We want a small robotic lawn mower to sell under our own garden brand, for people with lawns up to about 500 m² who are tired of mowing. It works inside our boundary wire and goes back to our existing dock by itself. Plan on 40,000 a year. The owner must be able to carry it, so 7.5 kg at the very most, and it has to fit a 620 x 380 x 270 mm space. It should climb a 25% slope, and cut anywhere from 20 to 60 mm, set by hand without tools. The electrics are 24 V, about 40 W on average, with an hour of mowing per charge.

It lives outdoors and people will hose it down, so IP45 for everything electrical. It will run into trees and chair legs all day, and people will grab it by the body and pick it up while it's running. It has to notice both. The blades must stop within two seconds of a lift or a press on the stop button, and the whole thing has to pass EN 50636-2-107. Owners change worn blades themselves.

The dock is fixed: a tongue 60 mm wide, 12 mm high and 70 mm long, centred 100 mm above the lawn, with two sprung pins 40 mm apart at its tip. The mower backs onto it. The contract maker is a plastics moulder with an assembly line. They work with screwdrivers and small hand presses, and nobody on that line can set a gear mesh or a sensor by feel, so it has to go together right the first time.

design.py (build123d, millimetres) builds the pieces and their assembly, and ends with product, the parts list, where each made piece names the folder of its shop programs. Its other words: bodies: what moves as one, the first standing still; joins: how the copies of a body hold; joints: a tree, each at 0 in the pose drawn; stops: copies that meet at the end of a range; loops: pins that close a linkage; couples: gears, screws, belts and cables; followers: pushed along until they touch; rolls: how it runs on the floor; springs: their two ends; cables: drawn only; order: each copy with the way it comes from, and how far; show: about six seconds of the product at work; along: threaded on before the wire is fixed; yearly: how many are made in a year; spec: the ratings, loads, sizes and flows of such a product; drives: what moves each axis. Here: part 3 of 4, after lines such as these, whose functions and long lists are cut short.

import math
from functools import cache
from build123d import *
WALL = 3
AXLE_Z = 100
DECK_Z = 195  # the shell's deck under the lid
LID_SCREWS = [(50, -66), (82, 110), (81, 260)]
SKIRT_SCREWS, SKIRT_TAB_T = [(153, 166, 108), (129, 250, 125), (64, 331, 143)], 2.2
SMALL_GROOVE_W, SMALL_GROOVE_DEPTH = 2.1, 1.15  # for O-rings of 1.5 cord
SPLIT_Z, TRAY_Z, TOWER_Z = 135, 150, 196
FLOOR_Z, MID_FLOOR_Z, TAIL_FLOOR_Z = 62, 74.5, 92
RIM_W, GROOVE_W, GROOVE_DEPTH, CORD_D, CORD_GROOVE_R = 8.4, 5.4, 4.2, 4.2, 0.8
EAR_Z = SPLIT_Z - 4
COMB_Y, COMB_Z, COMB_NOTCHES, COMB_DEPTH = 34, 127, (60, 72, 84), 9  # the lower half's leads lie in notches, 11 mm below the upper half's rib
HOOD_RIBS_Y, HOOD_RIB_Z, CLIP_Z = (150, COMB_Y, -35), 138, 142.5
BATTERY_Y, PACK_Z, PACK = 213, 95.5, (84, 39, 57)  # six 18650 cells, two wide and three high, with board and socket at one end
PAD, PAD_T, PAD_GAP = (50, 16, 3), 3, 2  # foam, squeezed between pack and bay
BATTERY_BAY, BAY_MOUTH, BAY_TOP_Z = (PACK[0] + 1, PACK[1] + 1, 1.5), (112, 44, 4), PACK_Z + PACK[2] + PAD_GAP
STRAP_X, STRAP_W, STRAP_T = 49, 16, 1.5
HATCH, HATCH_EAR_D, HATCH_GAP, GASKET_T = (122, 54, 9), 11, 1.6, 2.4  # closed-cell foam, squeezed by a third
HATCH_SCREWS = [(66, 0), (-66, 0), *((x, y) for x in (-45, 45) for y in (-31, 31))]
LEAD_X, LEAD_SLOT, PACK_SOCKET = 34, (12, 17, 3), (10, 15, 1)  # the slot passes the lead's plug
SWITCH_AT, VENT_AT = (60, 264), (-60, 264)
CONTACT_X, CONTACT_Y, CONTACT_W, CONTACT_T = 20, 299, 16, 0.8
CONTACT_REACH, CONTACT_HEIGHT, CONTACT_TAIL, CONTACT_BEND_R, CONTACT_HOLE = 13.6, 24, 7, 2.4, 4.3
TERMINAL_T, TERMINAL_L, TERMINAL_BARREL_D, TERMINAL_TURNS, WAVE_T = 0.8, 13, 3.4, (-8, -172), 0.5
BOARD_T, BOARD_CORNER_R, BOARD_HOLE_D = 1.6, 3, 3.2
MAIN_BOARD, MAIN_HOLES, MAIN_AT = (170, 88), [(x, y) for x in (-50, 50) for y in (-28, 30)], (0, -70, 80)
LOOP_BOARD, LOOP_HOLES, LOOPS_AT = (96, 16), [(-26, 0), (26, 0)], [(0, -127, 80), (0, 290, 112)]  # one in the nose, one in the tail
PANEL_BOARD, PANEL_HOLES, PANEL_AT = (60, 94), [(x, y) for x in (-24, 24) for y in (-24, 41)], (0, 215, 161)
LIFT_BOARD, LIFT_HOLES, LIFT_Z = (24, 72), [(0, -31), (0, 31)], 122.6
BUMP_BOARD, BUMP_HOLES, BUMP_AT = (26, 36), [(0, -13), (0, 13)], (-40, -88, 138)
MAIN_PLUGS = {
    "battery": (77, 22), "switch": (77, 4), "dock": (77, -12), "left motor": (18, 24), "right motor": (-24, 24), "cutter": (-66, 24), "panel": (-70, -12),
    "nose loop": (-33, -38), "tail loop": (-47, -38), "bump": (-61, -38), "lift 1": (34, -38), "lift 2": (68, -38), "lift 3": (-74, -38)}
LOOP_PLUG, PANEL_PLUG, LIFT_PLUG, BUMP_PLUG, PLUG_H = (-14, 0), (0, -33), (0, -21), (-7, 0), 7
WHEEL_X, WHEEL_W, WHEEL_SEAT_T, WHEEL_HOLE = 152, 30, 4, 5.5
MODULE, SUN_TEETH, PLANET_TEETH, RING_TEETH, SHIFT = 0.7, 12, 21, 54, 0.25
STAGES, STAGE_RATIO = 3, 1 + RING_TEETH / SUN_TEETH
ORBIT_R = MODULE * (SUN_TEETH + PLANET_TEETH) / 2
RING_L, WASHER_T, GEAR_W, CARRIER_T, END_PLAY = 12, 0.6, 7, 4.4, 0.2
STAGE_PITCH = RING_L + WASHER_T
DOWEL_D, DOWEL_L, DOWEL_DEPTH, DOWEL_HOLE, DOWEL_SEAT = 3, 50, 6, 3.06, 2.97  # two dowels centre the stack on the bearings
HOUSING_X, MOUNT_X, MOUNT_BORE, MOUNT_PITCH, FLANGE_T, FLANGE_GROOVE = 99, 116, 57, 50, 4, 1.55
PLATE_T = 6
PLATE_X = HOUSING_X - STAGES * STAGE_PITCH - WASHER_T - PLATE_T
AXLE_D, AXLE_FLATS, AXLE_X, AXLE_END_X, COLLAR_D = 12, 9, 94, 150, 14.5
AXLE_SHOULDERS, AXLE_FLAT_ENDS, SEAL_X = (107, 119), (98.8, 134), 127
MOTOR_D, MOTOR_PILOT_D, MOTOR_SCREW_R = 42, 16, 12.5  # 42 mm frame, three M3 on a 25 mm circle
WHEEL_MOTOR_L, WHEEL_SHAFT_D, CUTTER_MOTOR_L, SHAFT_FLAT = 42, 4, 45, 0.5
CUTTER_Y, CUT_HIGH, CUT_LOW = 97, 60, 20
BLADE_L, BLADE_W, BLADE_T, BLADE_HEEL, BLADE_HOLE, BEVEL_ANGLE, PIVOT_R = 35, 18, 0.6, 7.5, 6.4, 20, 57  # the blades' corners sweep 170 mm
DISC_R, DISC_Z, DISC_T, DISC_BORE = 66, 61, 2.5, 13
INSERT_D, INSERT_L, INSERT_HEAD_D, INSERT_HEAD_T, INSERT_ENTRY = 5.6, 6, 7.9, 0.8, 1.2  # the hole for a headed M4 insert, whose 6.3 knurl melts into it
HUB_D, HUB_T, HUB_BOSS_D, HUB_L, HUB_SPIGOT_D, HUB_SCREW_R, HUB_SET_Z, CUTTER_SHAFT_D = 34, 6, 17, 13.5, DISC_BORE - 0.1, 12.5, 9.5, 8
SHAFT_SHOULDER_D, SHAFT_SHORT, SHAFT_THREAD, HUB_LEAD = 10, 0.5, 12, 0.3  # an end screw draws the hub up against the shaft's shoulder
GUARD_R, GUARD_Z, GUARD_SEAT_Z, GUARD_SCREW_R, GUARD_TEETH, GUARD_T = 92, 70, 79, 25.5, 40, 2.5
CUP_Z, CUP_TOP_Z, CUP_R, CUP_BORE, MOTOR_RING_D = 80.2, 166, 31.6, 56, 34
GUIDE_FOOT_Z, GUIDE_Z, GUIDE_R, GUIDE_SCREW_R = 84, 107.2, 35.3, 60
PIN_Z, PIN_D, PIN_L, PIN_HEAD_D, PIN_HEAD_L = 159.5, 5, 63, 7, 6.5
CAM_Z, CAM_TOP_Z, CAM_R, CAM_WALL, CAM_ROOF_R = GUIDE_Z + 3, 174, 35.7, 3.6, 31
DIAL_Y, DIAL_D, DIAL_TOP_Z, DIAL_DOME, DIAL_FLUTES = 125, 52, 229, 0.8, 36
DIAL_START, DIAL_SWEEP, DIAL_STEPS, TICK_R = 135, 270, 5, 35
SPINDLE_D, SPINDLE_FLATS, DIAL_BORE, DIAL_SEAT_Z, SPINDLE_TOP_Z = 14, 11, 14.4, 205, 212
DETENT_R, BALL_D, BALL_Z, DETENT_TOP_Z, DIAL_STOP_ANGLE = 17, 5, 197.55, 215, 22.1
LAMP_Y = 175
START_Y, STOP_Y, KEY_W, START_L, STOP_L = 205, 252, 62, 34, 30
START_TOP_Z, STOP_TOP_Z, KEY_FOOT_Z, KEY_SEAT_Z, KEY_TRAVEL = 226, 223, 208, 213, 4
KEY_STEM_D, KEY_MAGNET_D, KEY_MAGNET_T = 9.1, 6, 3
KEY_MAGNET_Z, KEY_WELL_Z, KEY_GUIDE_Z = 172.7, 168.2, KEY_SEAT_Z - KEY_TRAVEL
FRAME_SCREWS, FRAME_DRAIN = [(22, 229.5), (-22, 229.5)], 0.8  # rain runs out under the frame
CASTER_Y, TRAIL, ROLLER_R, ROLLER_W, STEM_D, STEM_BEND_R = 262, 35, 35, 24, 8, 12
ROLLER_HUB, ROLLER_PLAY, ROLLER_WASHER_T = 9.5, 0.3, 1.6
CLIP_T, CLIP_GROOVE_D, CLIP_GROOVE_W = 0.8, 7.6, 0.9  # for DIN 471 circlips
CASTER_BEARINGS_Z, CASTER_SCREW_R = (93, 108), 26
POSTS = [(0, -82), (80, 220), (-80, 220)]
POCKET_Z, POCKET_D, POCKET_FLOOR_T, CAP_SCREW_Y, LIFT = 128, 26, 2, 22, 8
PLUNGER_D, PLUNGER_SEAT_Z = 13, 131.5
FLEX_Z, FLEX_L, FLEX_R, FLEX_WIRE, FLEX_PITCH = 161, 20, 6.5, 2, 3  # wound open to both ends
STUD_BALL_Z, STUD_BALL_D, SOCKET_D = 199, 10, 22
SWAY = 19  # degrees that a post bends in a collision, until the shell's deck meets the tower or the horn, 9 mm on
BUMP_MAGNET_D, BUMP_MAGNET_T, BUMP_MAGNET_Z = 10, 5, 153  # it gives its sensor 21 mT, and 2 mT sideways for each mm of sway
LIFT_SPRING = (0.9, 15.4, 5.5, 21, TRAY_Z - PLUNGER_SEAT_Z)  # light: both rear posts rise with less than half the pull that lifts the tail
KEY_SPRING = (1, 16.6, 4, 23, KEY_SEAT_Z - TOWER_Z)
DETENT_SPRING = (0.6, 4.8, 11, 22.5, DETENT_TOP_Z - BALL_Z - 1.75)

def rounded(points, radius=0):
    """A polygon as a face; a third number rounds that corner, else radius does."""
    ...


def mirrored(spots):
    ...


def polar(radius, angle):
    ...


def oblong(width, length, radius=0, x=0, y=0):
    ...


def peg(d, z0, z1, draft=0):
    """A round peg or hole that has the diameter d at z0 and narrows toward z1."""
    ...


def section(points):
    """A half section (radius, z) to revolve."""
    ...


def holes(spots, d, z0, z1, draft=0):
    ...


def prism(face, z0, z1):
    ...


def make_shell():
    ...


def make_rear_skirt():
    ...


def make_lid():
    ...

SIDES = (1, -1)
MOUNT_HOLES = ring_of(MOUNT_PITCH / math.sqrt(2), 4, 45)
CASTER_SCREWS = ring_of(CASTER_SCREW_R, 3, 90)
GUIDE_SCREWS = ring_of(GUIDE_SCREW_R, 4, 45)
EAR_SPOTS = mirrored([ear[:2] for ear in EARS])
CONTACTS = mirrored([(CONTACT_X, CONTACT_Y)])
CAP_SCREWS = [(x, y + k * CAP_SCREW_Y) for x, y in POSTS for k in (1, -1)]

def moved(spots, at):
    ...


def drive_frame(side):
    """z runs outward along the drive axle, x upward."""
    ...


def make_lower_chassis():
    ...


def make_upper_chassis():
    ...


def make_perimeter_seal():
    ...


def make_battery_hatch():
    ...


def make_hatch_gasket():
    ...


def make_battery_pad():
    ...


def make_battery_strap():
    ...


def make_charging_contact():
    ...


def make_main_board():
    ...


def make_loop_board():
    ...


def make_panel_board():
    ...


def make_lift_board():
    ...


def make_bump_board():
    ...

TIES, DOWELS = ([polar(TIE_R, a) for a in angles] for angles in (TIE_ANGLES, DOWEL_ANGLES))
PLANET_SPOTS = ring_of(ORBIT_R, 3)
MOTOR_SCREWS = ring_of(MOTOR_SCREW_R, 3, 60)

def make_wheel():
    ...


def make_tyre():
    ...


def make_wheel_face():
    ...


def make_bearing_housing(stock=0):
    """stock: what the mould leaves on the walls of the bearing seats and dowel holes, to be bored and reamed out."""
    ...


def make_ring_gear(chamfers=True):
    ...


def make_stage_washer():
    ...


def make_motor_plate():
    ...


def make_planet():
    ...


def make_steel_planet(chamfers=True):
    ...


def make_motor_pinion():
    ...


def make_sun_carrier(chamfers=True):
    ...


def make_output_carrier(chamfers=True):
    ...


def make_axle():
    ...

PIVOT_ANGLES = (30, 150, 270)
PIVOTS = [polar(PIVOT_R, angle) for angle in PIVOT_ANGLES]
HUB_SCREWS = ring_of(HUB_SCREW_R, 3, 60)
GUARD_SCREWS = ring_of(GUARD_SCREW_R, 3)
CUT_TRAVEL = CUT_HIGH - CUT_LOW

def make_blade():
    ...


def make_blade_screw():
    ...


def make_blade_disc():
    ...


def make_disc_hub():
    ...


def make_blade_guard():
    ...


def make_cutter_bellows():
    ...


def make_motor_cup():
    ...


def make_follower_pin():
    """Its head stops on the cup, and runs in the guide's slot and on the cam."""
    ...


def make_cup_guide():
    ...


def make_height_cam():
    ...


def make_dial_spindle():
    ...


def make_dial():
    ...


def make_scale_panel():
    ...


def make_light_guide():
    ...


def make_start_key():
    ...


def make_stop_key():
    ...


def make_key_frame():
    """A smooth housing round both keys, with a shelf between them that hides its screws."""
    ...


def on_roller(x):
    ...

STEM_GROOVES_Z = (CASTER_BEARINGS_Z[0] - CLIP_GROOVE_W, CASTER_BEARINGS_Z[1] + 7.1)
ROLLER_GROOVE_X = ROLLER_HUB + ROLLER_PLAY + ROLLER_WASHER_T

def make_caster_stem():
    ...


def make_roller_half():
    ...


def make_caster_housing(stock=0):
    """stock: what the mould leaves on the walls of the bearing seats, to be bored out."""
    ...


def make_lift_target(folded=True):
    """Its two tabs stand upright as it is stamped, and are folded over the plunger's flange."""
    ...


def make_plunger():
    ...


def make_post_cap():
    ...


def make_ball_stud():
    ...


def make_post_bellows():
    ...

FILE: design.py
def make_shell_socket():
    """Hard rubber (80 Shore): it keeps its ball when the mower is lifted by the shell."""
    r, under = SOCKET_D / 2, DECK_Z - WALL
    outline = [(11, under - 2), (r + 4, under - 2), (r + 4, under), (r, under), (r, DECK_Z), (r + 2.5, DECK_Z), (r + 1.8, DECK_Z + 2.2), (8.3, DECK_Z + 3), (7.9, STUD_BALL_Z + 7.2, 6.5), (0, STUD_BALL_Z + 7.2)]
    with BuildPart() as socket:
        revolve(section(outline + [(0, STUD_BALL_Z), (3.8, STUD_BALL_Z), (3.8, STUD_BALL_Z - 3.6), (8.3, DECK_Z - 1), (8.8, under - 0.5)]), Axis.Z)
        with Locations((0, 0, STUD_BALL_Z)):
            Sphere(STUD_BALL_D / 2 + 0.05, mode=Mode.SUBTRACT)
    return socket.part


def tube(bore, outside, length):
    with BuildPart() as ring:
        with BuildSketch():
            Circle(outside / 2)
            Circle(bore / 2, mode=Mode.SUBTRACT)
        extrude(amount=length)
    return ring.part


def coil(wire, outside, turns, free, fitted):
    return tube(outside - 2 * wire, outside, fitted)


def make_flex_spring():
    path = Helix(FLEX_PITCH, FLEX_L - FLEX_WIRE, FLEX_R, (0, 0, FLEX_WIRE / 2))
    with BuildPart() as spring:
        with BuildSketch(Plane(path @ 0, z_dir=path % 0)):
            Circle(FLEX_WIRE / 2)
        sweep(path=path, is_frenet=True)
    return spring.part


def make_lift_spring():
    return coil(*LIFT_SPRING)


def make_key_spring():
    return coil(*KEY_SPRING)


def make_detent_spring():
    return coil(*DETENT_SPRING)


# ================================================================ bought parts
def pan_screw(d, length, head_d, head_h, point):
    with BuildPart() as screw:
        revolve(section([(0, -length), (d / 2 - point[0], -length), (d / 2, point[1] - length), (d / 2, 0), (head_d / 2, 0), (head_d / 2, 0.55 * head_h), (0.32 * head_d, head_h), (0, head_h)]), Axis.Z)
        add([prism(rounded(oblong(*size)), 0.5 * head_h, head_h) for size in ((0.9 * d, 0.2 * d), (0.2 * d, 0.9 * d))], mode=Mode.SUBTRACT)
    return screw.part


def tapping_screw(d, length):
    return pan_screw(d, length, 1.9 * d, 0.83 * d, (0.4 * d, 0.8 * d))


def machine_screw(d, length):
    return pan_screw(d, length, *{3: (5.6, 2.4), 4: (8, 3.1), 5: (9.5, 3.7)}[d], (0.12 * d, 0.12 * d))


def cap_screw(d, length):
    with BuildPart() as screw:
        add([peg(d, 0, -length), peg(1.5 * d + 1, 0, d)])
        with BuildSketch(Plane.XY.offset(d)):
            RegularPolygon(0.42 * d, 6, major_radius=False)
        extrude(amount=-0.55 * d, mode=Mode.SUBTRACT)
    return screw.part


def nut(d, across_flats, height):
    with BuildPart() as part:
        with BuildSketch():
            RegularPolygon(across_flats / 2, 6, major_radius=False)
            Circle(d / 2, mode=Mode.SUBTRACT)
        extrude(amount=height)
    return part.part


def lock_nut(d, across_flats, height, collar):
    with BuildPart() as part:
        add([nut(d, across_flats, height), peg(across_flats - 0.4, height, height + collar, 15)])
        holes([(0, 0)], d, 0, height + collar)
    return part.part


def make_ring_terminal():
    r = TERMINAL_BARREL_D / 2
    with BuildPart() as terminal:
        add([peg(8, 0, TERMINAL_T), prism(rounded(oblong(8, 3, 0, 4)), 0, TERMINAL_T), Pos(0, 0, r) * Rot(0, 90, 0) * peg(2 * r, TERMINAL_L - 6, TERMINAL_L)])
        holes([(0, 0)], CONTACT_HOLE, 0, TERMINAL_T)
    return terminal.part


def rod(d, z0, z1):
    with BuildPart() as part:
        add(peg(d, z0, z1))
    return part.part


def chamfered_rod(d, length, edge):
    with BuildPart() as part:
        add(peg(d, 0, length))
        chamfer(part.edges().filter_by(GeomType.CIRCLE), edge)
    return part.part


def make_circlip():
    """DIN 471, as it sits in its groove."""
    with BuildPart() as clip:
        with BuildSketch():
            with Locations((0, -0.3)):
                Circle(CLIP_GROOVE_D / 2 + 1.2)
            with Locations((1.7, 4.7), (-1.7, 4.7)):
                Circle(1.2)
                Circle(0.6, mode=Mode.SUBTRACT)
            Circle(CLIP_GROOVE_D / 2, mode=Mode.SUBTRACT)
            Rectangle(1.2, 8, align=(Align.CENTER, Align.MIN), mode=Mode.SUBTRACT)
        extrude(amount=CLIP_T)
    return clip.part


def brass_insert(d, length):
    with BuildPart() as part:
        add(peg(d + 1, 0, -length))
        holes([(0, 0)], d, 0, -length)
    return part.part


def make_blade_insert():
    top = INSERT_L + INSERT_HEAD_T
    with BuildPart() as insert:
        add([peg(INSERT_D, 0, INSERT_L), peg(INSERT_HEAD_D, INSERT_L, top)])
        add([peg(4, 0, top), peg(4.2, 0, INSERT_ENTRY)], mode=Mode.SUBTRACT)
    return insert.part

def o_ring(bore, cord):
    with BuildPart() as part:
        Torus((bore + cord) / 2, cord / 2)
    return part.part


def bearing_rings(bore, outside, width):
    race = bore + 0.32 * (outside - bore)
    return tube(bore, race, width), tube(race + 0.1, outside, width)


def make_detent_ball():
    with BuildPart() as ball:
        Sphere(BALL_D / 2)
    return ball.part


def make_lip_seal():
    with BuildPart() as seal:
        revolve(section([(11, 0), (11, 5), (7, 5), (AXLE_D / 2, 3), (AXLE_D / 2, 2.5), (7, 2.5), (7.8, 3.8), (9.6, 3.8), (9.6, 0)]), Axis.Z)
    return seal.part


def motor_case(length, shaft_d):
    """Case and windings of a 42 mm brushless motor; its mounting face lies at z = 0."""
    bore = shaft_d / 2 + 0.03
    with BuildPart() as case:
        outside = [(bore, 2), (MOTOR_PILOT_D / 2, 2), (MOTOR_PILOT_D / 2, 0), (MOTOR_D / 2, 0), (MOTOR_D / 2, 1 - length), (MOTOR_D / 2 - 1, -length), (0, -length), (0, 1.9 - length)]
        revolve(section(outside + [(bore, 1.9 - length), (bore, 6.9 - length), (10.4, 6.9 - length), (10.4, -6.9), (bore, -6.9)]), Axis.Z)
        holes(MOTOR_SCREWS, 3, 0, -6)
    return case.part


def motor_rotor(length, shaft_d, reach, flat):
    with BuildPart() as rotor:
        add([peg(shaft_d, 2 - length, reach), peg(20, 7 - length, -7)])
        add(prism(rounded(oblong(2, 10, 0, shaft_d / 2 - SHAFT_FLAT + 1)), reach - flat, reach), mode=Mode.SUBTRACT)
    return rotor.part


def make_cutter_rotor():
    """Its shaft has a shoulder, a flat and a tapped end."""
    with BuildPart() as rotor:
        add([motor_rotor(CUTTER_MOTOR_L, CUTTER_SHAFT_D, SHAFT_REACH, 14), peg(SHAFT_SHOULDER_D, 2 - CUTTER_MOTOR_L, CUTTER_MOTOR_Z - HUB_Z - HUB_L)])
        holes([(0, 0)], 4, SHAFT_REACH, SHAFT_REACH - SHAFT_THREAD)
    return rotor.part


def make_battery():
    with BuildPart() as pack:
        Box(*PACK, align=(Align.CENTER, Align.CENTER, Align.MIN))
        fillet(pack.edges().filter_by(Axis.X), 8)
        add(prism(rounded(oblong(*PACK_SOCKET, LEAD_X)), PACK[2] - 8, PACK[2]), mode=Mode.SUBTRACT)
    return pack.part


def make_vent():
    with BuildPart() as vent:
        with BuildSketch():
            RegularPolygon(8, 6, major_radius=False)
        extrude(amount=-5)
        add(peg(12, 0, 10))
        holes([(0, 0)], 6, -3, 10)
    return vent.part


def make_main_switch():
    with BuildPart() as switch:
        add([peg(17, -2.5, 0), peg(12, 0, 12), peg(10.5, 12, 20)])
        add([Pos(x, 0) * prism(rounded(oblong(0.6, 2.8)), 20, 23) for x in (-2.5, 2.5)])
        holes([(0, 0)], 6.1, -2.5, 10)
    return switch.part


def make_switch_key():
    with BuildPart() as key:
        add([peg(6, -2.6, 9.9), peg(13, -5, -2.6)])
        extrude(Plane.XZ * rounded(oblong(18, 12, 3, 0, -10)), 1.5, both=True)
    return key.part


# ================================================================ assembly
RINGS_X = [PLATE_X + PLATE_T + WASHER_T + k * STAGE_PITCH for k in range(STAGES)]
PLANETS_X = [x + END_PLAY for x in RINGS_X]
CARRIERS_X = [x + GEAR_W + END_PLAY for x in PLANETS_X]
HUB_Z, CUTTER_MOTOR_Z, HATCH_Z = DISC_Z + DISC_T, CUP_Z + WALL, TAIL_FLOOR_Z - HATCH_GAP
SHAFT_REACH = CUTTER_MOTOR_Z - DISC_Z - SHAFT_SHORT
BALL_AT = moved([polar(DETENT_R, DIAL_START)], (0, DIAL_Y))[0]
KEYS = [(0, START_Y), (0, STOP_Y)]
CUTTER, DIAL, CASTER = Pos(0, CUTTER_Y), Pos(0, DIAL_Y), Pos(0, CASTER_Y)


def standing(spots, z=0):
    return [Pos(p[0], p[1], z) for p in spots]


def hanging(spots, z):
    """Places for what is put in from below."""
    return [Pos(p[0], p[1], z) * Rot(180, 0, 0) for p in spots]


def in_drives(*places):
    """The places in the left drive, then the same in the right one."""
    return [drive_frame(side) * place for side in SIDES for place in places]


def on_axle(*xs):
    return in_drives(*(Pos(0, 0, x) for x in xs))


def in_orbit(*xs):
    return in_drives(*(Rot(0, 0, 120 * k) * Pos(ORBIT_R, 0, x) for x in xs for k in range(3)))


if __name__ == "__main__":
    shell, rear_skirt, lid, lower_chassis, upper_chassis = make_shell(), make_rear_skirt(), make_lid(), make_lower_chassis(), make_upper_chassis()
    perimeter_seal, battery_hatch, hatch_gasket, battery_strap = make_perimeter_seal(), make_battery_hatch(), make_hatch_gasket(), make_battery_strap()
    battery_pad, ring_terminal = make_battery_pad(), make_ring_terminal()
    charging_contact, battery, main_switch, switch_key = make_charging_contact(), make_battery(), make_main_switch(), make_switch_key()
    main_board, loop_board, panel_board, lift_board, bump_board = make_main_board(), make_loop_board(), make_panel_board(), make_lift_board(), make_bump_board()
    wheel, tyre, wheel_face, bearing_housing, axle, lip_seal = make_wheel(), make_tyre(), make_wheel_face(), make_bearing_housing(), make_axle(), make_lip_seal()
    ring_gear, stage_washer, motor_plate, planet, steel_planet = make_ring_gear(), make_stage_washer(), make_motor_plate(), make_planet(), make_steel_planet()
    motor_pinion, sun_carrier, output_carrier = make_motor_pinion(), make_sun_carrier(), make_output_carrier()
    blade, blade_screw, blade_disc, disc_hub, blade_guard = make_blade(), make_blade_screw(), make_blade_disc(), make_disc_hub(), make_blade_guard()
    cutter_bellows, motor_cup, cup_guide, height_cam = make_cutter_bellows(), make_motor_cup(), make_cup_guide(), make_height_cam()
    dial_spindle, dial, scale_panel, light_guide = make_dial_spindle(), make_dial(), make_scale_panel(), make_light_guide()
    start_key, stop_key, key_frame, key_spring = make_start_key(), make_stop_key(), make_key_frame(), make_key_spring()
    detent_ball, detent_spring = make_detent_ball(), make_detent_spring()
    caster_stem, circlip, roller_half, caster_housing = make_caster_stem(), make_circlip(), make_roller_half(), make_caster_housing()
    lift_target, plunger, post_cap, ball_stud, post_bellows = make_lift_target(), make_plunger(), make_post_cap(), make_ball_stud(), make_post_bellows()
    shell_socket, flex_spring, lift_spring = make_shell_socket(), make_flex_spring(), make_lift_spring()
    wheel_motor, wheel_rotor = motor_case(WHEEL_MOTOR_L, WHEEL_SHAFT_D), motor_rotor(WHEEL_MOTOR_L, WHEEL_SHAFT_D, PLANETS_X[0] + GEAR_W - PLATE_X, GEAR_W)
    cutter_motor, cutter_rotor, follower_pin, blade_insert = motor_case(CUTTER_MOTOR_L, SHAFT_SHOULDER_D), make_cutter_rotor(), make_follower_pin(), make_blade_insert()
    inner_6001, outer_6001 = bearing_rings(12, 28, 8)
    inner_6901, outer_6901 = bearing_rings(12, 24, 6)
    (inner_608, outer_608), caster_spacer = bearing_rings(8, 22, 7), tube(8.1, 11, CASTER_BEARINGS_Z[1] - CASTER_BEARINGS_Z[0] - 7)
    screw_42, screw_35, screw_29, long_screw_29 = tapping_screw(4.2, 16), tapping_screw(3.5, 13), tapping_screw(2.9, 9.5), tapping_screw(2.9, 13)
    m3x8, m3x50, m4x8, m4x10, m4x12, m5x12 = machine_screw(3, 8), cap_screw(3, 50), machine_screw(4, 8), machine_screw(4, 10), machine_screw(4, 12), machine_screw(5, 12)
    m3_insert, m4_nut, m12_nut, set_screw, dowel = brass_insert(3, 6), lock_nut(4, 7, 3.2, 1.8), nut(12, 18, 6), rod(4, -5, 0), chamfered_rod(DOWEL_D, DOWEL_L, 0.3)
    m4_washer, m5_washer, m8_washer, wave_washer = tube(4.3, 12, 1), tube(5.3, 10, 1), tube(8.4, 16, ROLLER_WASHER_T), tube(4.3, 9, WAVE_T)
    flange_ring, motor_ring, cap_ring, dial_ring, screw_ring = o_ring(58, 2), o_ring(MOTOR_RING_D, 1.5), o_ring(28, 1.5), o_ring(14, 2), o_ring(4, 1.5)
    key_magnet, bump_magnet, vent = chamfered_rod(KEY_MAGNET_D, KEY_MAGNET_T, 0.2), chamfered_rod(BUMP_MAGNET_D, BUMP_MAGNET_T, 0.2), make_vent()

    assembly = Compound(children=[
        Location() * lower_chassis,  # Lower chassis-1
        Location() * upper_chassis,  # Upper chassis-1
        Pos(0, 0, SPLIT_Z - GROOVE_DEPTH + CORD_D / 2) * perimeter_seal,  # Perimeter seal-1
        *[place * screw_42 for place in hanging(EAR_SPOTS, EAR_Z)],  # Chassis screw
        Location() * shell,  # Shell-1
        Location() * rear_skirt,  # Rear skirt-1
        Location() * lid,  # Lid-1
        *[Pos(x, y - SKIRT_TAB_T, z) * Rot(90, 0, 0) * screw_42 for x, y, z in mirrored(SKIRT_SCREWS)],  # Skirt screw
        *[place * screw_42 for place in hanging(mirrored(LID_SCREWS), DECK_Z - WALL)],  # Lid screw
        Pos(*BUMP_AT[:2], BUMP_MAGNET_Z) * bump_magnet,  # Bump magnet-1

        Pos(0, BATTERY_Y, PACK_Z) * battery,  # Battery-1
        Pos(0, BATTERY_Y, BAY_TOP_Z - PAD_GAP / 2 - PAD_T / 2) * battery_pad,  # Battery pad-1
        Pos(0, BATTERY_Y, PACK_Z - STRAP_T) * battery_strap,  # Battery strap-1
        *[place * screw_35 for place in hanging(mirrored([(STRAP_X, BATTERY_Y)]), PACK_Z - STRAP_T)],  # Strap screw
        Pos(0, BATTERY_Y, HATCH_Z) * battery_hatch,  # Battery hatch-1
        Pos(0, BATTERY_Y, HATCH_Z) * hatch_gasket,  # Hatch gasket-1
        *[place * screw_35 for place in hanging(moved(HATCH_SCREWS, (0, BATTERY_Y)), HATCH_Z - WALL)],  # Hatch screw
        Pos(*SWITCH_AT, TAIL_FLOOR_Z) * main_switch,  # Main switch-1
        Pos(*SWITCH_AT, TAIL_FLOOR_Z) * switch_key,  # Switch key-1
        Pos(*SWITCH_AT, TAIL_FLOOR_Z + WALL) * m12_nut,  # Switch nut-1
        Pos(*VENT_AT, TAIL_FLOOR_Z) * vent,  # Vent-1
        Pos(*VENT_AT, TAIL_FLOOR_Z + WALL) * m12_nut,  # Vent nut-1
        *[place * charging_contact for place in standing(CONTACTS, TAIL_FLOOR_Z - CONTACT_T)],  # Charging contact
        *[place * m4x12 for place in hanging(CONTACTS, TAIL_FLOOR_Z - CONTACT_T)],  # Contact screw
        *[place * screw_ring for place in standing(CONTACTS, TAIL_FLOOR_Z + SMALL_GROOVE_DEPTH / 2)],  # Contact O-ring
        *[place * Rot(0, 0, turn) * ring_terminal for place, turn in zip(standing(CONTACTS, TAIL_FLOOR_Z + WALL), TERMINAL_TURNS)],  # Ring terminal
        *[place * wave_washer for place in standing(CONTACTS, TAIL_FLOOR_Z + WALL + TERMINAL_T)],  # Contact washer
        *[place * m4_nut for place in standing(CONTACTS, TAIL_FLOOR_Z + WALL + TERMINAL_T + WAVE_T)],  # Contact nut
        Pos(*MAIN_AT) * main_board,  # Main board-1
        *[place * screw_29 for place in standing(moved(MAIN_HOLES, MAIN_AT), MAIN_AT[2] + BOARD_T)],  # Main board screw
        *[Pos(*at) * loop_board for at in LOOPS_AT],  # Loop board
        *[place * screw_29 for at in LOOPS_AT for place in standing(moved(LOOP_HOLES, at), at[2] + BOARD_T)],  # Loop board screw
        Pos(*PANEL_AT) * panel_board,  # Panel board-1
        *[place * screw_29 for place in hanging(moved(PANEL_HOLES, PANEL_AT), PANEL_AT[2])],  # Panel board screw
        *[place * lift_board for place in standing(POSTS, LIFT_Z)],  # Lift board
        *[place * screw_29 for post in POSTS for place in hanging(moved(LIFT_HOLES, post), LIFT_Z)],  # Lift board screw
        Pos(*BUMP_AT) * bump_board,  # Bump board-1
        *[place * screw_29 for place in hanging(moved(BUMP_HOLES, BUMP_AT), BUMP_AT[2])],  # Bump board screw

        *[place * wheel for place in on_axle(WHEEL_X)],  # Wheel
        *[place * tyre for place in on_axle(WHEEL_X)],  # Tyre
        *[place * wheel_face for place in on_axle(WHEEL_X)],  # Wheel face
        *[place * m5_washer for place in on_axle(AXLE_END_X + WHEEL_SEAT_T)],  # Wheel washer
        *[place * m5x12 for place in on_axle(AXLE_END_X + WHEEL_SEAT_T + 1)],  # Wheel screw
        *[place * axle for place in on_axle(AXLE_X)],  # Axle
        *[place * bearing_housing for place in on_axle(HOUSING_X)],  # Bearing housing
        *[place * outer_6001 for place in on_axle(HOUSING_X)],  # Inboard bearing
        *[place * inner_6001 for place in on_axle(HOUSING_X)],  # Inboard bearing inner ring
        *[place * outer_6901 for place in on_axle(AXLE_SHOULDERS[1])],  # Outboard bearing
        *[place * inner_6901 for place in on_axle(AXLE_SHOULDERS[1])],  # Outboard bearing inner ring
        *[place * lip_seal for place in on_axle(SEAL_X)],  # Lip seal
        *[place * flange_ring for place in on_axle(MOUNT_X + FLANGE_GROOVE / 2)],  # Flange O-ring
        *[place * screw_42 for place in in_drives(*standing(MOUNT_HOLES, MOUNT_X + FLANGE_T))],  # Flange screw
        *[place * m3_insert for place in in_drives(*hanging(TIES, HOUSING_X))],  # Tie insert
        *[place * m3x50 for place in in_drives(*hanging(TIES, PLATE_X))],  # Tie screw
        *[place * dowel for place in in_drives(*hanging(DOWELS, HOUSING_X + DOWEL_DEPTH))],  # Gear dowel
        *[place * ring_gear for place in on_axle(*RINGS_X)],  # Ring gear
        *[place * stage_washer for place in on_axle(*(x - WASHER_T for x in (*RINGS_X, HOUSING_X)))],  # Stage washer
        *[place * planet for place in in_orbit(*PLANETS_X[:2])],  # Planet
        *[place * steel_planet for place in in_orbit(PLANETS_X[2])],  # Steel planet
        *[place * sun_carrier for place in on_axle(*CARRIERS_X[:2])],  # Sun carrier
        *[place * output_carrier for place in on_axle(CARRIERS_X[2])],  # Output carrier
        *[place * motor_plate for place in on_axle(PLATE_X)],  # Motor plate
        *[place * wheel_motor for place in on_axle(PLATE_X)],  # Wheel motor
        *[place * wheel_rotor for place in on_axle(PLATE_X)],  # Wheel rotor
        *[place * motor_pinion for place in on_axle(PLANETS_X[0])],  # Motor pinion
        *[place * m3x8 for place in in_drives(*standing(MOTOR_SCREWS, PLATE_X + WALL))],  # Wheel motor screw

        CUTTER * cup_guide,  # Cup guide-1
        *[CUTTER * place * screw_42 for place in standing(GUIDE_SCREWS, CAM_Z)],  # Guide screw
        CUTTER * height_cam,  # Height cam-1
        CUTTER * motor_cup,  # Motor cup-1
        CUTTER * Pos(0, CUP_R, PIN_Z) * Rot(-90, 0, 0) * follower_pin,  # Follower pin-1
        CUTTER * Pos(0, 0, CUTTER_MOTOR_Z) * Rot(180, 0, 0) * cutter_motor,  # Cutter motor-1
        CUTTER * Pos(0, 0, CUTTER_MOTOR_Z) * Rot(180, 0, 0) * cutter_rotor,  # Cutter rotor-1
        CUTTER * Pos(0, 0, CUTTER_MOTOR_Z - SMALL_GROOVE_DEPTH / 2) * motor_ring,  # Motor O-ring-1
        *[CUTTER * place * m3x8 for place in hanging(MOTOR_SCREWS, CUP_Z)],  # Cutter motor screw
        CUTTER * cutter_bellows,  # Cutter bellows-1
        CUTTER * blade_guard,  # Blade guard-1
        *[CUTTER * place * long_screw_29 for place in hanging(GUARD_SCREWS, GUARD_SEAT_Z - GUARD_T)],  # Guard screw
        CUTTER * Pos(0, 0, HUB_Z) * disc_hub,  # Disc hub-1
        CUTTER * Pos(CUTTER_SHAFT_D / 2 - SHAFT_FLAT + 5, 0, HUB_Z + HUB_SET_Z) * Rot(0, 90, 0) * set_screw,  # Set screw-1
        CUTTER * Pos(0, 0, DISC_Z - 1) * m4_washer,  # Hub washer-1
        CUTTER * Pos(0, 0, DISC_Z - 1) * Rot(180, 0, 0) * m4x10,  # Hub screw-1
        CUTTER * Pos(0, 0, DISC_Z) * blade_disc,  # Blade disc-1
        *[CUTTER * place * m4x8 for place in hanging(HUB_SCREWS, DISC_Z)],  # Disc screw
        *[CUTTER * place * blade_insert for place in standing(PIVOTS, DISC_Z)],  # Blade insert
        *[CUTTER * place * blade_screw for place in standing(PIVOTS, CUT_HIGH)],  # Blade screw
        *[CUTTER * Rot(0, 0, angle) * Pos(PIVOT_R, 0, CUT_HIGH) * blade for angle in PIVOT_ANGLES],  # Blade

        DIAL * dial_spindle,  # Dial spindle-1
        DIAL * dial,  # Dial-1
        DIAL * Pos(0, 0, SPINDLE_TOP_Z - 3) * Rot(180, 0, 0) * screw_35,  # Dial screw-1
        DIAL * Pos(0, 0, DIAL_SEAT_Z - 2) * dial_ring,  # Dial O-ring-1
        DIAL * Pos(0, 0, SPINDLE_TOP_Z - SMALL_GROOVE_DEPTH / 2) * screw_ring,  # Spindle O-ring-1
        Pos(*BALL_AT, BALL_Z) * detent_ball,  # Detent ball-1
        Pos(*BALL_AT, DETENT_TOP_Z - DETENT_SPRING[-1]) * detent_spring,  # Detent spring-1
        Pos(0, 0, TOWER_Z) * scale_panel,  # Scale panel-1
        Pos(0, LAMP_Y, TOWER_Z - WALL) * light_guide,  # Light guide-1
        Pos(0, START_Y) * start_key,  # Start key-1
        Pos(0, STOP_Y) * stop_key,  # Stop key-1
        *[place * key_spring for place in standing(KEYS, TOWER_Z)],  # Key spring
        *[place * key_magnet for place in standing(KEYS, KEY_MAGNET_Z)],  # Key magnet
        Location() * key_frame,  # Key frame-1
        *[place * screw_ring for place in standing(FRAME_SCREWS, TOWER_Z - SMALL_GROOVE_DEPTH / 2)],  # Frame O-ring
        *[place * screw_29 for place in hanging(FRAME_SCREWS, TOWER_Z - WALL)],  # Frame screw

        CASTER * caster_housing,  # Caster housing-1
        *[CASTER * place * screw_42 for place in hanging(CASTER_SCREWS, TAIL_FLOOR_Z - WALL)],  # Caster screw
        *[CASTER * Pos(0, 0, z) * outer_608 for z in CASTER_BEARINGS_Z],  # Caster bearing
        *[CASTER * Pos(0, 0, z) * inner_608 for z in CASTER_BEARINGS_Z],  # Caster bearing inner ring
        CASTER * Pos(0, 0, CASTER_BEARINGS_Z[0] + 7) * caster_spacer,  # Caster spacer-1
        CASTER * caster_stem,  # Caster stem-1
        *[CASTER * place * Pos(0, 0, CLIP_GROOVE_W / 2 - CLIP_T / 2) * circlip for place in (*(Pos(0, 0, z) for z in STEM_GROOVES_Z), *on_roller(ROLLER_GROOVE_X))],  # Circlip
        *[CASTER * place * m8_washer for place in on_roller(ROLLER_GROOVE_X - ROLLER_WASHER_T)],  # Roller washer
        *[CASTER * place * roller_half for place in on_roller(0)],  # Roller half

        *[place * lift_target for place in standing(POSTS, POCKET_Z)],  # Lift target
        *[place * plunger for place in standing(POSTS)],  # Plunger
        *[place * lift_spring for place in standing(POSTS, PLUNGER_SEAT_Z)],  # Lift spring
        *[place * post_cap for place in standing(POSTS)],  # Post cap
        *[place * cap_ring for place in standing(POSTS, TRAY_Z + SMALL_GROOVE_DEPTH / 2)],  # Cap O-ring
        *[place * screw_35 for place in standing(CAP_SCREWS, TRAY_Z + WALL)],  # Cap screw
        *[place * flex_spring for place in standing(POSTS, FLEX_Z)],  # Flex spring
        *[place * ball_stud for place in standing(POSTS)],  # Ball stud
        *[place * post_bellows for place in standing(POSTS)],  # Post bellows
        *[place * shell_socket for place in standing(POSTS)],  # Shell socket
    ])


# ================================================================ product
X, Y, Z, BELOW = [1, 0, 0], [0, 1, 0], [0, 0, 1], [0, 0, -1]
BLACK, GREEN, GREY, RUBBER = "#202022 plastic", "#7ab51d plastic", "#3a3b3d plastic", "black rubber"


def some(name, last, first=1):
    return [f"{name}-{k}" for k in range(first, last + 1)]


def made(material, finish, *names, **more):
    return {name: {"folder": name.lower().replace(" ", "_"), "material": material, "finish": finish, **more} for name in names}


def bought(what, *names, **more):
    return {name: {"bought": what, **more} for name in names}


def locking(what, name, d, pitch, length, grams):
    """A stainless screw with a thread-locking patch, for what turns."""
    return bought(f"{what} M{d} x {length}, stainless, with thread-locking patch", name, material="stainless steel", finish="stainless steel", grams=grams,
                  threads=[{"male": True, "d": d, "pitch": pitch, "from": [0, 0, 0], "to": [0, 0, -length]}])


def hinge(name, on, at, axis, **more):
    return {"name": name, "type": "hinge", "on": on, "moves": name, "at": list(at), "axis": axis, **more}


def slide(name, on, at, low, high, **more):
    return {"name": name, "type": "slide", "on": on, "moves": name, "at": list(at), "axis": Z, "range": [low, high], **more}


def put(way, travel, *steps):
    """Steps that all come from one side; a list is one step."""
    return [{"put": step if isinstance(step, list) else [step], "from": way, "travel": travel} for step in steps]


def group(name, first, *steps):
    return {"group": name, "steps": [{"put": first if isinstance(first, list) else [first]}, *(step for run in steps for step in run)]}


def upright_spring(copy, lower, upper, at, z0, z1):
    return {"copy": copy, "from": [lower, [*at, z0]], "to": [upper, [*at, z1]]}


MOTOR_THREADS = [{"male": False, "d": 3, "pitch": 0.5, "from": [x, y, 0], "to": [x, y, -6]} for x, y in MOTOR_SCREWS]
# On the pack's 21.6 V the wheel motors run at 5800 rpm (0.37 m/s) and the cutter at 2900 rpm (26 m/s at the blades).
WHEEL_MOTOR = "brushless motor 42 mm, 24 V 15 W, 6600 rpm, with Hall sensors and keyed plug"
CUTTER_MOTOR = "brushless motor 42 mm, 24 V 30 W, 3400 rpm, with Hall sensors, shaft seal, stepped and tapped shaft and keyed plug"
KEY_SWITCH = "key switch M12, IP67, with its panel seal, 30 V 10 A"

pieces = {
    **made("ASA", BLACK, "Shell", "Rear skirt", "Key frame"),
    **made("PC", "#2a2d2b plastic", "Lid"),
    **made("PC", "clear", "Light guide"),
    **made("PC", "#151515 plastic", "Scale panel"),
    **made("ASA", GREEN, "Upper chassis"),
    **made("ASA", GREY, "Dial", "Start key"),
    **made("ASA", "#c8202a plastic", "Stop key"),
    **made("ASA", "#f0f0f0 plastic", "Wheel face"),
    **made("PP-GF30", BLACK, "Lower chassis", "Battery hatch", "Wheel"),
    **made("PP", BLACK, "Blade guard", "Roller half"),
    **made("TPE", RUBBER, "Tyre"),
    **made("PA6-GF30", BLACK, "Bearing housing", "Motor plate", "Motor cup", "Cup guide", "Blade disc", "Caster housing", "Post cap"),
    **made("acetal (POM)", "white plastic", "Planet", "Height cam", "Dial spindle", "Plunger", "Ball stud"),
    **made("PA6", "white plastic", "Motor pinion"),
    **made("rubber EPDM", RUBBER, "Perimeter seal", "Cutter bellows", "Post bellows", "Shell socket"),
    **made("foam", RUBBER, "Hatch gasket", "Battery pad"),
    **made("sintered steel", "steel", "Ring gear", "Steel planet", "Sun carrier", "Output carrier"),
    **made("stainless steel 303", "stainless steel", "Axle"),
    **made("stainless steel 304", "stainless steel", "Caster stem", "Follower pin", "Battery strap", "Lift spring", "Key spring", "Detent spring"),
    **made("stainless spring steel 301", "stainless steel", "Stage washer", "Flex spring"),
    **made("stainless steel 420", "stainless steel", "Blade"),
    **made("bolt steel 23MnB4", "zinc steel", "Blade screw"),
    **made("aluminium 6061-T6", "aluminium", "Disc hub"),
    **made("aluminium 5052-H32", "aluminium", "Lift target", set=True),
    **made("phosphor bronze", "nickel", "Charging contact"),
    **made("FR4", "green plastic", "Main board", "Loop board", "Panel board", "Lift board", "Bump board"),
    **bought("TAPPING 4.2x16", "Chassis screw", "Skirt screw", "Lid screw", "Flange screw", "Guide screw", "Caster screw"),
    **bought("TAPPING 3.5x13", "Strap screw", "Hatch screw", "Cap screw", "Dial screw"),
    **bought("TAPPING 2.9x9.5", "Main board screw", "Loop board screw", "Panel board screw", "Lift board screw", "Bump board screw", "Frame screw"),
    **bought("TAPPING 2.9x13", "Guard screw"),
    **bought("ISO7045 M3x8", "Wheel motor screw", "Cutter motor screw"),
    **bought("ISO4762 M3x50", "Tie screw"),
    **locking("pan-head screw ISO 7045", "Disc screw", 4, 0.7, 8, 1.7),
    **locking("pan-head screw ISO 7045", "Hub screw", 4, 0.7, 10, 1.9),
    **locking("pan-head screw ISO 7045", "Wheel screw", 5, 0.8, 12, 3.5),
    **locking("set screw ISO 4026", "Set screw", 4, 0.7, 5, 0.4),
    **bought("pan-head sealing screw M4 x 12 with an O-ring under its head, brass, nickel plated", "Contact screw", material="brass", finish="nickel", grams=2.2,
             threads=[{"male": True, "d": 4, "pitch": 0.7, "from": [0, 0, 0], "to": [0, 0, -12]}]),
    **bought("crimp ring terminal M4, 1 mm2", "Ring terminal", material="copper", finish="tin", grams=0.7),
    **bought("DIN137 M4", "Contact washer"),
    **bought("ISO7089 M5", "Wheel washer"),
    **bought("ISO10511 M4", "Contact nut"),
    **bought("ISO4035 M12x1", "Switch nut", "Vent nut"),
    **bought("ISO7089 M8", "Roller washer"),
    **bought("large washer ISO 7093 M4, stainless", "Hub washer", material="stainless steel", finish="stainless steel", grams=0.8),
    **bought("circlip DIN 471 8 x 0.8, stainless", "Circlip", material="stainless steel", finish="stainless steel", grams=0.16, flexible=True),
    **bought("ISO2338 3x50", "Gear dowel"),
    **bought("INSERT M3x6", "Tie insert"),
    **bought("headed brass heat-set insert M4, 6.3 over the knurl, for a 5.6 hole", "Blade insert", material="brass", finish="brass", grams=0.9,
             threads=[{"male": False, "d": 4, "pitch": 0.7, "from": [0, 0, INSERT_ENTRY], "to": [0, 0, INSERT_L + INSERT_HEAD_T]}]),
    **bought("sealed ball bearing 6001-2RS", "Inboard bearing", material="steel", finish="steel", grams=14),
    **bought("sealed ball bearing 6001-2RS", "Inboard bearing inner ring", material="steel", finish="steel", grams=7),
    **bought("BEARING 6901", "Outboard bearing", "Outboard bearing inner ring"),
    **bought("sealed ball bearing 608-2RS", "Caster bearing", material="steel", finish="steel", grams=8),
    **bought("sealed ball bearing 608-2RS", "Caster bearing inner ring", material="steel", finish="steel", grams=4),
    **bought("spacer 8 x 11 x 8 for 608 bearings, steel, zinc plated", "Caster spacer", material="steel", finish="zinc steel", grams=2.7),
    **bought("ORING 58x2", "Flange O-ring"),
    **bought("ORING 34x1.5", "Motor O-ring"),
    **bought("ORING 28x1.5", "Cap O-ring"),
    **bought("ORING 14x2", "Dial O-ring"),
    **bought("ORING 4x1.5", "Contact O-ring", "Spindle O-ring", "Frame O-ring"),
    **bought("MAGNET 6x3", "Key magnet"),
    **bought("MAGNET 10x5", "Bump magnet"),
    **bought("BALL 5", "Detent ball"),
    **bought("radial shaft seal 12 x 22 x 5", "Lip seal", material="rubber NBR", finish=RUBBER, grams=3),
    **bought("membrane vent M12 x 1 for high air flow, with its seal, IP67", "Vent", finish=BLACK, grams=2, threads=[{"male": True, "d": 12, "pitch": 1, "from": [0, 0, 0], "to": [0, 0, 10]}]),
    **bought("lithium-ion pack 24 V 3 Ah, six 18650 cells with protection board, thermistor and keyed socket", "Battery", finish="#2456a8 plastic", grams=335),
    **bought(WHEEL_MOTOR, "Wheel motor", material="steel", finish="zinc steel", grams=200, threads=MOTOR_THREADS),
    **bought(WHEEL_MOTOR, "Wheel rotor", material="steel", finish="steel", grams=60),
    **bought(CUTTER_MOTOR, "Cutter motor", material="steel", finish="zinc steel", grams=220, threads=MOTOR_THREADS),
    **bought(CUTTER_MOTOR, "Cutter rotor", material="steel", finish="steel", grams=80,
             threads=[{"male": False, "d": 4, "pitch": 0.7, "from": [0, 0, SHAFT_REACH], "to": [0, 0, SHAFT_REACH - SHAFT_THREAD]}]),
    **bought(KEY_SWITCH, "Main switch", finish=BLACK, grams=14, threads=[{"male": True, "d": 12, "pitch": 1, "from": [0, 0, 0], "to": [0, 0, 12]}]),
    **bought(KEY_SWITCH, "Switch key", finish="#c8202a plastic", grams=3),
}

bodies, joins, joints, couples, drives, order = {"chassis": ["Lower chassis-1"]}, [], [], [], [], [{"put": ["Lower chassis-1"]}]

# ---------------------------------------------------------------- the two wheel drives
# Teeth, planet pins, washers and the seal's lip go in with a synthetic grease for plastics, for life
for n, (side, hand) in enumerate(zip(SIDES, ("left", "right")), 1):
    own = lambda name, count=1, n=n: some(name, n * count, (n - 1) * count + 1)
    out, inward, centre = [side, 0, 0], [-side, 0, 0], lambda x, side=side: [side * x, 0, AXLE_Z]
    shafts = [f"{hand} rotor", f"{hand} first carrier", f"{hand} second carrier", f"{hand} wheel"]
    suns, carriers = own("Motor pinion") + own("Sun carrier", 2), own("Sun carrier", 2) + own("Output carrier")
    planets, rings, washers = own("Planet", 6) + own("Steel planet", 3), own("Ring gear", 3), own("Stage washer", 4)
    bodies[shafts[3]] = [f"{name}-{n}" for name in ("Axle", "Output carrier", "Inboard bearing inner ring", "Outboard bearing inner ring", "Wheel", "Tyre", "Wheel face", "Wheel washer", "Wheel screw")]
    bodies.update({shafts[0]: own("Wheel rotor") + suns[:1], shafts[1]: suns[1:2], shafts[2]: suns[2:]})
    joints += [hinge(name, "chassis", centre(x), X) for name, x in zip(shafts[::-1], (MOUNT_X, CARRIERS_X[1], CARRIERS_X[0], PLATE_X))]
    for stage in reversed(range(STAGES)):
        for k, (up, aside) in enumerate(PLANET_SPOTS):
            name, copy = f"{hand} planet {stage + 1}.{k + 1}", planets[3 * stage + k]
            bodies[name] = [copy]
            joints.append(hinge(name, shafts[stage + 1], (side * (PLANETS_X[stage] + GEAR_W / 2), -side * aside, AXLE_Z + up), X))
            couples.append({"follows": name, "drive": shafts[stage + 1], "ratio": -RING_TEETH / PLANET_TEETH, "between": [copy, rings[stage]]})
        couples.append({"follows": shafts[stage], "drive": shafts[stage + 1], "ratio": STAGE_RATIO, "between": [suns[stage], planets[3 * stage]]})
    drives.append({"joint": shafts[3], "by": [f"Wheel motor-{n}", f"Wheel rotor-{n}"], "rated": 2.5, "peak": 4.5, "speed": 210})
    joins += [[f"{a}-{n}", f"{b}-{n}", how] for a, b, how in (
        ("Tyre", "Wheel", "overmould"), ("Wheel face", "Wheel", "snap"), ("Motor pinion", "Wheel rotor", "press"), ("Lip seal", "Bearing housing", "press"),
        ("Inboard bearing", "Bearing housing", "press"), ("Outboard bearing", "Bearing housing", "press"),
        ("Inboard bearing inner ring", "Axle", "press"), ("Outboard bearing inner ring", "Axle", "press"))]
    joins += [[insert, f"Bearing housing-{n}", "press"] for insert in own("Tie insert", 3)]  # knurled, and set hot
    joins += [[dowel, f"Bearing housing-{n}", "press"] for dowel in own("Gear dowel", 2)]
    stack = [step for stage in reversed(range(STAGES)) for step in (rings[stage], carriers[stage], planets[3 * stage:3 * stage + 3], washers[stage])]
    order += [
        group(f"{hand} motor", own("Wheel motor") + own("Wheel rotor"), put(out, 25, own("Motor plate"), own("Wheel motor screw", 3), own("Motor pinion"))),
        group(f"{hand} drive", own("Bearing housing"),
              put(inward, 60, own("Tie insert", 3), own("Outboard bearing") + own("Outboard bearing inner ring"), own("Axle"), own("Inboard bearing") + own("Inboard bearing inner ring")),
              put(out, 30, own("Lip seal")),
              put(inward, 60, own("Gear dowel", 2), washers[3], *stack, f"@{hand} motor"),
              put(inward, 110, own("Tie screw", 3), own("Flange O-ring"))),
        *put(out, 115, f"@{hand} drive"), *put(out, 20, own("Flange screw", 4))]

# ---------------------------------------------------------------- cutter and its height
# The guide's waist, lands and slot, the cam's bore, foot and ramp, and the detent go in with silicone grease, which spares ASA and EPDM
bodies.update({
    "dial": ["Dial-1", "Dial spindle-1", "Dial screw-1", "Spindle O-ring-1"], "detent": ["Detent ball-1"], "cam": ["Height cam-1"],
    "height": ["Motor cup-1", "Follower pin-1", "Cutter motor-1", "Motor O-ring-1", "Blade guard-1", *some("Cutter motor screw", 3), *some("Guard screw", 3)],
    "disc": ["Cutter rotor-1", "Disc hub-1", "Set screw-1", "Hub washer-1", "Hub screw-1", "Blade disc-1", *some("Disc screw", 3), *some("Blade insert", 3), *some("Blade screw", 3)],
    **{f"blade {k}": [f"Blade-{k}"] for k in (1, 2, 3)}})
joints += [
    hinge("dial", "chassis", (0, DIAL_Y, TOWER_Z), Z, range=[0, DIAL_SWEEP], holds_by=["Detent ball-1", "Upper chassis-1"]),
    slide("detent", "dial", (*BALL_AT, BALL_Z), 0, TOWER_Z + BALL_D / 2 - BALL_Z),
    hinge("cam", "chassis", (0, CUTTER_Y, CAM_Z), Z),
    slide("height", "chassis", (0, CUTTER_Y, GUIDE_Z), -CUT_TRAVEL, 0),
    hinge("disc", "height", (0, CUTTER_Y, CUTTER_MOTOR_Z), Z),
    *(hinge(f"blade {k}", "disc", (x, CUTTER_Y + y, CUT_HIGH), Z) for k, (x, y) in enumerate(PIVOTS, 1))]
couples.append({"follows": "cam", "drive": "dial", "ratio": -1, "between": ["Height cam-1", "Dial spindle-1"]})
drives.append({"joint": "disc", "by": ["Cutter motor-1", "Cutter rotor-1"], "rated": 0.08, "peak": 0.17, "speed": 17400})
joins += [["Follower pin-1", "Motor cup-1", "press"], *([insert, "Blade disc-1", "press"] for insert in some("Blade insert", 3))]  # the inserts are knurled, and set hot
order += [
    group("cup", "Motor cup-1", put(Z, 110, "Motor O-ring-1", ["Cutter motor-1", "Cutter rotor-1"]),
          put(BELOW, 25, some("Cutter motor screw", 3), "Disc hub-1", "Hub washer-1", "Hub screw-1"), put(X, 12, "Set screw-1")),
    group("cutter", "Cup guide-1", put(Z, 115, "@cup", "Height cam-1"), put(Y, 80, "Follower pin-1")),
    *put(Z, 90, "Cutter bellows-1", "@cutter", some("Guide screw", 4))]

# ---------------------------------------------------------------- caster, switch, contacts and boards
bodies.update({"caster": ["Caster stem-1", "Caster spacer-1", *some("Circlip", 4), *some("Roller washer", 2), *some("Caster bearing inner ring", 2)], "roller": some("Roller half", 2), "main switch": ["Switch key-1"]})
joints += [hinge("caster", "chassis", (0, CASTER_Y, TAIL_FLOOR_Z), Z), hinge("roller", "caster", (0, CASTER_Y + TRAIL, ROLLER_R), X),
           hinge("main switch", "chassis", (*SWITCH_AT, TAIL_FLOOR_Z), Z, range=[0, 90])]
# The switch's key also pulls out when it is off, and the roller is welded on a hot plate
joins += [*([ring, "Caster housing-1", "press"] for ring in some("Caster bearing", 2)), ["Roller half-1", "Roller half-2", "weld"]]
order += [
    *put(BELOW, 30, ["Main switch-1", "Switch key-1"], "Vent-1", some("Contact O-ring", 2), some("Charging contact", 2), some("Contact screw", 2)),
    *put(Z, 60, some("Ring terminal", 2), some("Contact washer", 2), ["Switch nut-1", "Vent nut-1", *some("Contact nut", 2)], some("Loop board", 2), some("Loop board screw", 4), "Main board-1", some("Main board screw", 4)),
    group("roller", "Roller half-1", put([-1, 0, 0], 10, "Roller half-2")),
    group("swivel", "Caster housing-1", put(BELOW, 20, ["Caster bearing-1", "Caster bearing inner ring-1"]), put(Z, 20, "Caster spacer-1", ["Caster bearing-2", "Caster bearing inner ring-2"])),
    group("caster", "Caster stem-1", put(Z, 45, "Circlip-1", "@swivel", "Circlip-2")),
    *put(BELOW, 45, "@caster"), *put(BELOW, 18, some("Caster screw", 3)), *put([-1, 0, 0], 40, "Circlip-3", "Roller washer-1", "@roller", "Roller washer-2", "Circlip-4")]

# ---------------------------------------------------------------- upper chassis with dial, keys and shell posts
POST_NAMES = ("shell bump", "left post", "right post")
bodies.update({
    "start key": ["Start key-1", "Key magnet-1"], "stop key": ["Stop key-1", "Key magnet-2"],
    "shell lift": [copy for name in ("Plunger", "Lift target") for copy in some(name, 3)],
    **{post: [f"Ball stud-{k}", f"Flex spring-{k}"] for k, post in enumerate(POST_NAMES, 1)},
    "shell": ["Shell-1", "Rear skirt-1", "Lid-1", "Bump magnet-1", *some("Skirt screw", 6), *some("Lid screw", 6), *some("Shell socket", 3)]})
joints += [slide("start key", "chassis", (0, START_Y, KEY_FOOT_Z), -KEY_TRAVEL, 0), slide("stop key", "chassis", (0, STOP_Y, KEY_FOOT_Z), -KEY_TRAVEL, 0),
           slide("shell lift", "chassis", (*POSTS[0], TRAY_Z), 0, LIFT),
           *(hinge(post, "shell lift", (*at, FLEX_Z + FLEX_L / 2), X, range=[-SWAY, SWAY], flexes=f"Flex spring-{k}") for k, (post, at) in enumerate(zip(POST_NAMES, POSTS), 1)),
           hinge("shell", POST_NAMES[0], (*POSTS[0], STUD_BALL_Z), Z, type="ball", range=[-SWAY, SWAY])]
joins += [["Key magnet-1", "Start key-1", "glue"], ["Key magnet-2", "Stop key-1", "glue"], ["Scale panel-1", "Upper chassis-1", "glue"], ["Light guide-1", "Upper chassis-1", "glue"],
          ["Bump magnet-1", "Shell-1", "glue"]]
for k in (1, 2, 3):
    joins += [[f"{a}-{k}", f"{b}-{k}", how] for a, b, how in (
        ("Lift target", "Plunger", "stake"), ("Flex spring", "Plunger", "press"), ("Flex spring", "Ball stud", "press"))]  # the spring grips the root of both threads
    joins.append([f"Shell socket-{k}", "Shell-1", "snap"])
order += [group(f"post {k}", f"Plunger-{k}", put(BELOW, 10, f"Lift target-{k}"), put(Z, 45, f"Lift spring-{k}", f"Post cap-{k}"),
                [{**step, "lead": FLEX_PITCH, "at": [*at, FLEX_Z]} for step in put(Z, 9, f"Flex spring-{k}", f"Ball stud-{k}")]) for k, at in enumerate(POSTS, 1)]
order += [
    group("start key", "Start key-1", put(BELOW, 10, "Key magnet-1")), group("stop key", "Stop key-1", put(BELOW, 10, "Key magnet-2")),
    group("top", "Upper chassis-1",
          put(BELOW, 75, "Light guide-1", "Dial spindle-1"),
          put(Z, 45, "Scale panel-1", ["Dial O-ring-1", "Spindle O-ring-1", *some("Frame O-ring", 2), "Detent ball-1"], "Detent spring-1", "Dial-1", some("Key spring", 2), ["@start key", "@stop key"], "Key frame-1"),
          put(BELOW, 90, ["Dial screw-1", *some("Frame screw", 2)], "Panel board-1", some("Panel board screw", 4),
              [*some("Lift board", 3), "Bump board-1"], some("Lift board screw", 6) + some("Bump board screw", 2)),
          put(Z, 75, some("Cap O-ring", 3), [f"@post {k}" for k in (1, 2, 3)], some("Cap screw", 6), some("Post bellows", 3))),
    *put(Z, 80, "Perimeter seal-1", "@top"), *put(BELOW, 18, some("Chassis screw", 16))]

# ---------------------------------------------------------------- battery, blades, wheels and shell
joins.append(["Battery pad-1", "Battery-1", "glue"])
order += [
    group("pack", "Battery-1", put(Z, 10, "Battery pad-1")),
    group("disc", "Blade disc-1", put(Z, 12, some("Blade insert", 3)), put(BELOW, 12, some("Blade", 3), some("Blade screw", 3))),
    *put(BELOW, 70, "@pack"), *put(BELOW, 25, "Battery strap-1", some("Strap screw", 2), "Hatch gasket-1", "Battery hatch-1", some("Hatch screw", 6),
         "Blade guard-1", some("Guard screw", 3), "@disc", some("Disc screw", 3))]
for n, side in enumerate(SIDES, 1):
    order += [group(f"wheel {n}", f"Wheel-{n}", [{"put": [f"Tyre-{n}"], "in_place": "poured"}]),  # injection moulded onto the wheel
              *put([side, 0, 0], 30, f"@wheel {n}", f"Wheel washer-{n}", f"Wheel screw-{n}", f"Wheel face-{n}")]
order += [
    group("shell", "Shell-1", put(BELOW, 25, some("Shell socket", 3), "Bump magnet-1"), put(Z, 50, "Lid-1"), put(BELOW, 18, some("Lid screw", 6)), put(Y, 260, "Rear skirt-1"), put([0, -1, 0], 18, some("Skirt screw", 6))),
    {"put": ["@shell"], "path": [[0, 0, 16], [0, 12, 0], [0, 0, 200]]}]


def cable(d, finish, *points):
    """Points lie on the chassis, unless a body's name stands last."""
    spots = [Vector(p[:3]) for p in points]
    ways = [((b - p).normalized() if k + 1 < len(spots) else Vector()) + ((p - a).normalized() if k else Vector())
            for k, (a, p, b) in enumerate(zip(spots[:1] + spots, spots, spots[1:] + spots[-1:]))]
    return {"d": d, "finish": finish, "through": [[p[3] if len(p) > 3 else "chassis", list(p[:3]), [round(c, 3) for c in way.normalized()]] for p, way in zip(points, ways)]}


def wires(d, colours, pitch, *points):
    """Single wires that run side by side."""
    shifts = [Vector(pitch) * (k - (len(colours) - 1) / 2) for k in range(len(colours))]
    return [cable(d, f"{colour} rubber", *(tuple(Vector(p) + shift) for p in points)) for colour, shift in zip(colours, shifts)]


def into(name, aside=0):
    """The last two points of a lead that ends in its socket on the main board."""
    (x, y), top = moved([MAIN_PLUGS[name]], MAIN_AT)[0], MAIN_AT[2] + BOARD_T
    return (x, y + aside, top + PLUG_H + 2), (x, y + aside, top + 0.5)


def below(at, plug):
    """The first two points of a lead that hangs from a socket under a board."""
    x, y = moved([plug], at)[0]
    return (x, y, at[2] - 0.5), (x, y, at[2] - PLUG_H)


def combed(side, notch):
    """A lead's way forward through a notch of the comb and over the wheel drive."""
    x, z = side * COMB_NOTCHES[notch], COMB_Z - COMB_DEPTH + 4
    return (x, COMB_Y + 14, z - 1), (x, COMB_Y, z), (x, 4, 130), (x, -22, 125)


def clipped(x):
    """A lead's way forward through the clips of the upper half."""
    return [(x, y + dy, CLIP_Z) for y in HOOD_RIBS_Y for dy in (4, -4)]


def from_terminal(k):
    """The first two points of the lead that is crimped into a ring terminal."""
    return [(*moved([polar(TERMINAL_L + d, TERMINAL_TURNS[k])], CONTACTS[k])[0], TAIL_FLOOR_Z + WALL + TERMINAL_BARREL_D / 2 + rise) for d, rise in ((0, 0), (5, 0.5))]


def from_loop(k):
    """The first two points of a loop board's lead."""
    x, y = moved([LOOP_PLUG], LOOPS_AT[k])[0]
    return (x, y, LOOPS_AT[k][2] + BOARD_T + 0.5), (x, y, LOOPS_AT[k][2] + BOARD_T + PLUG_H)
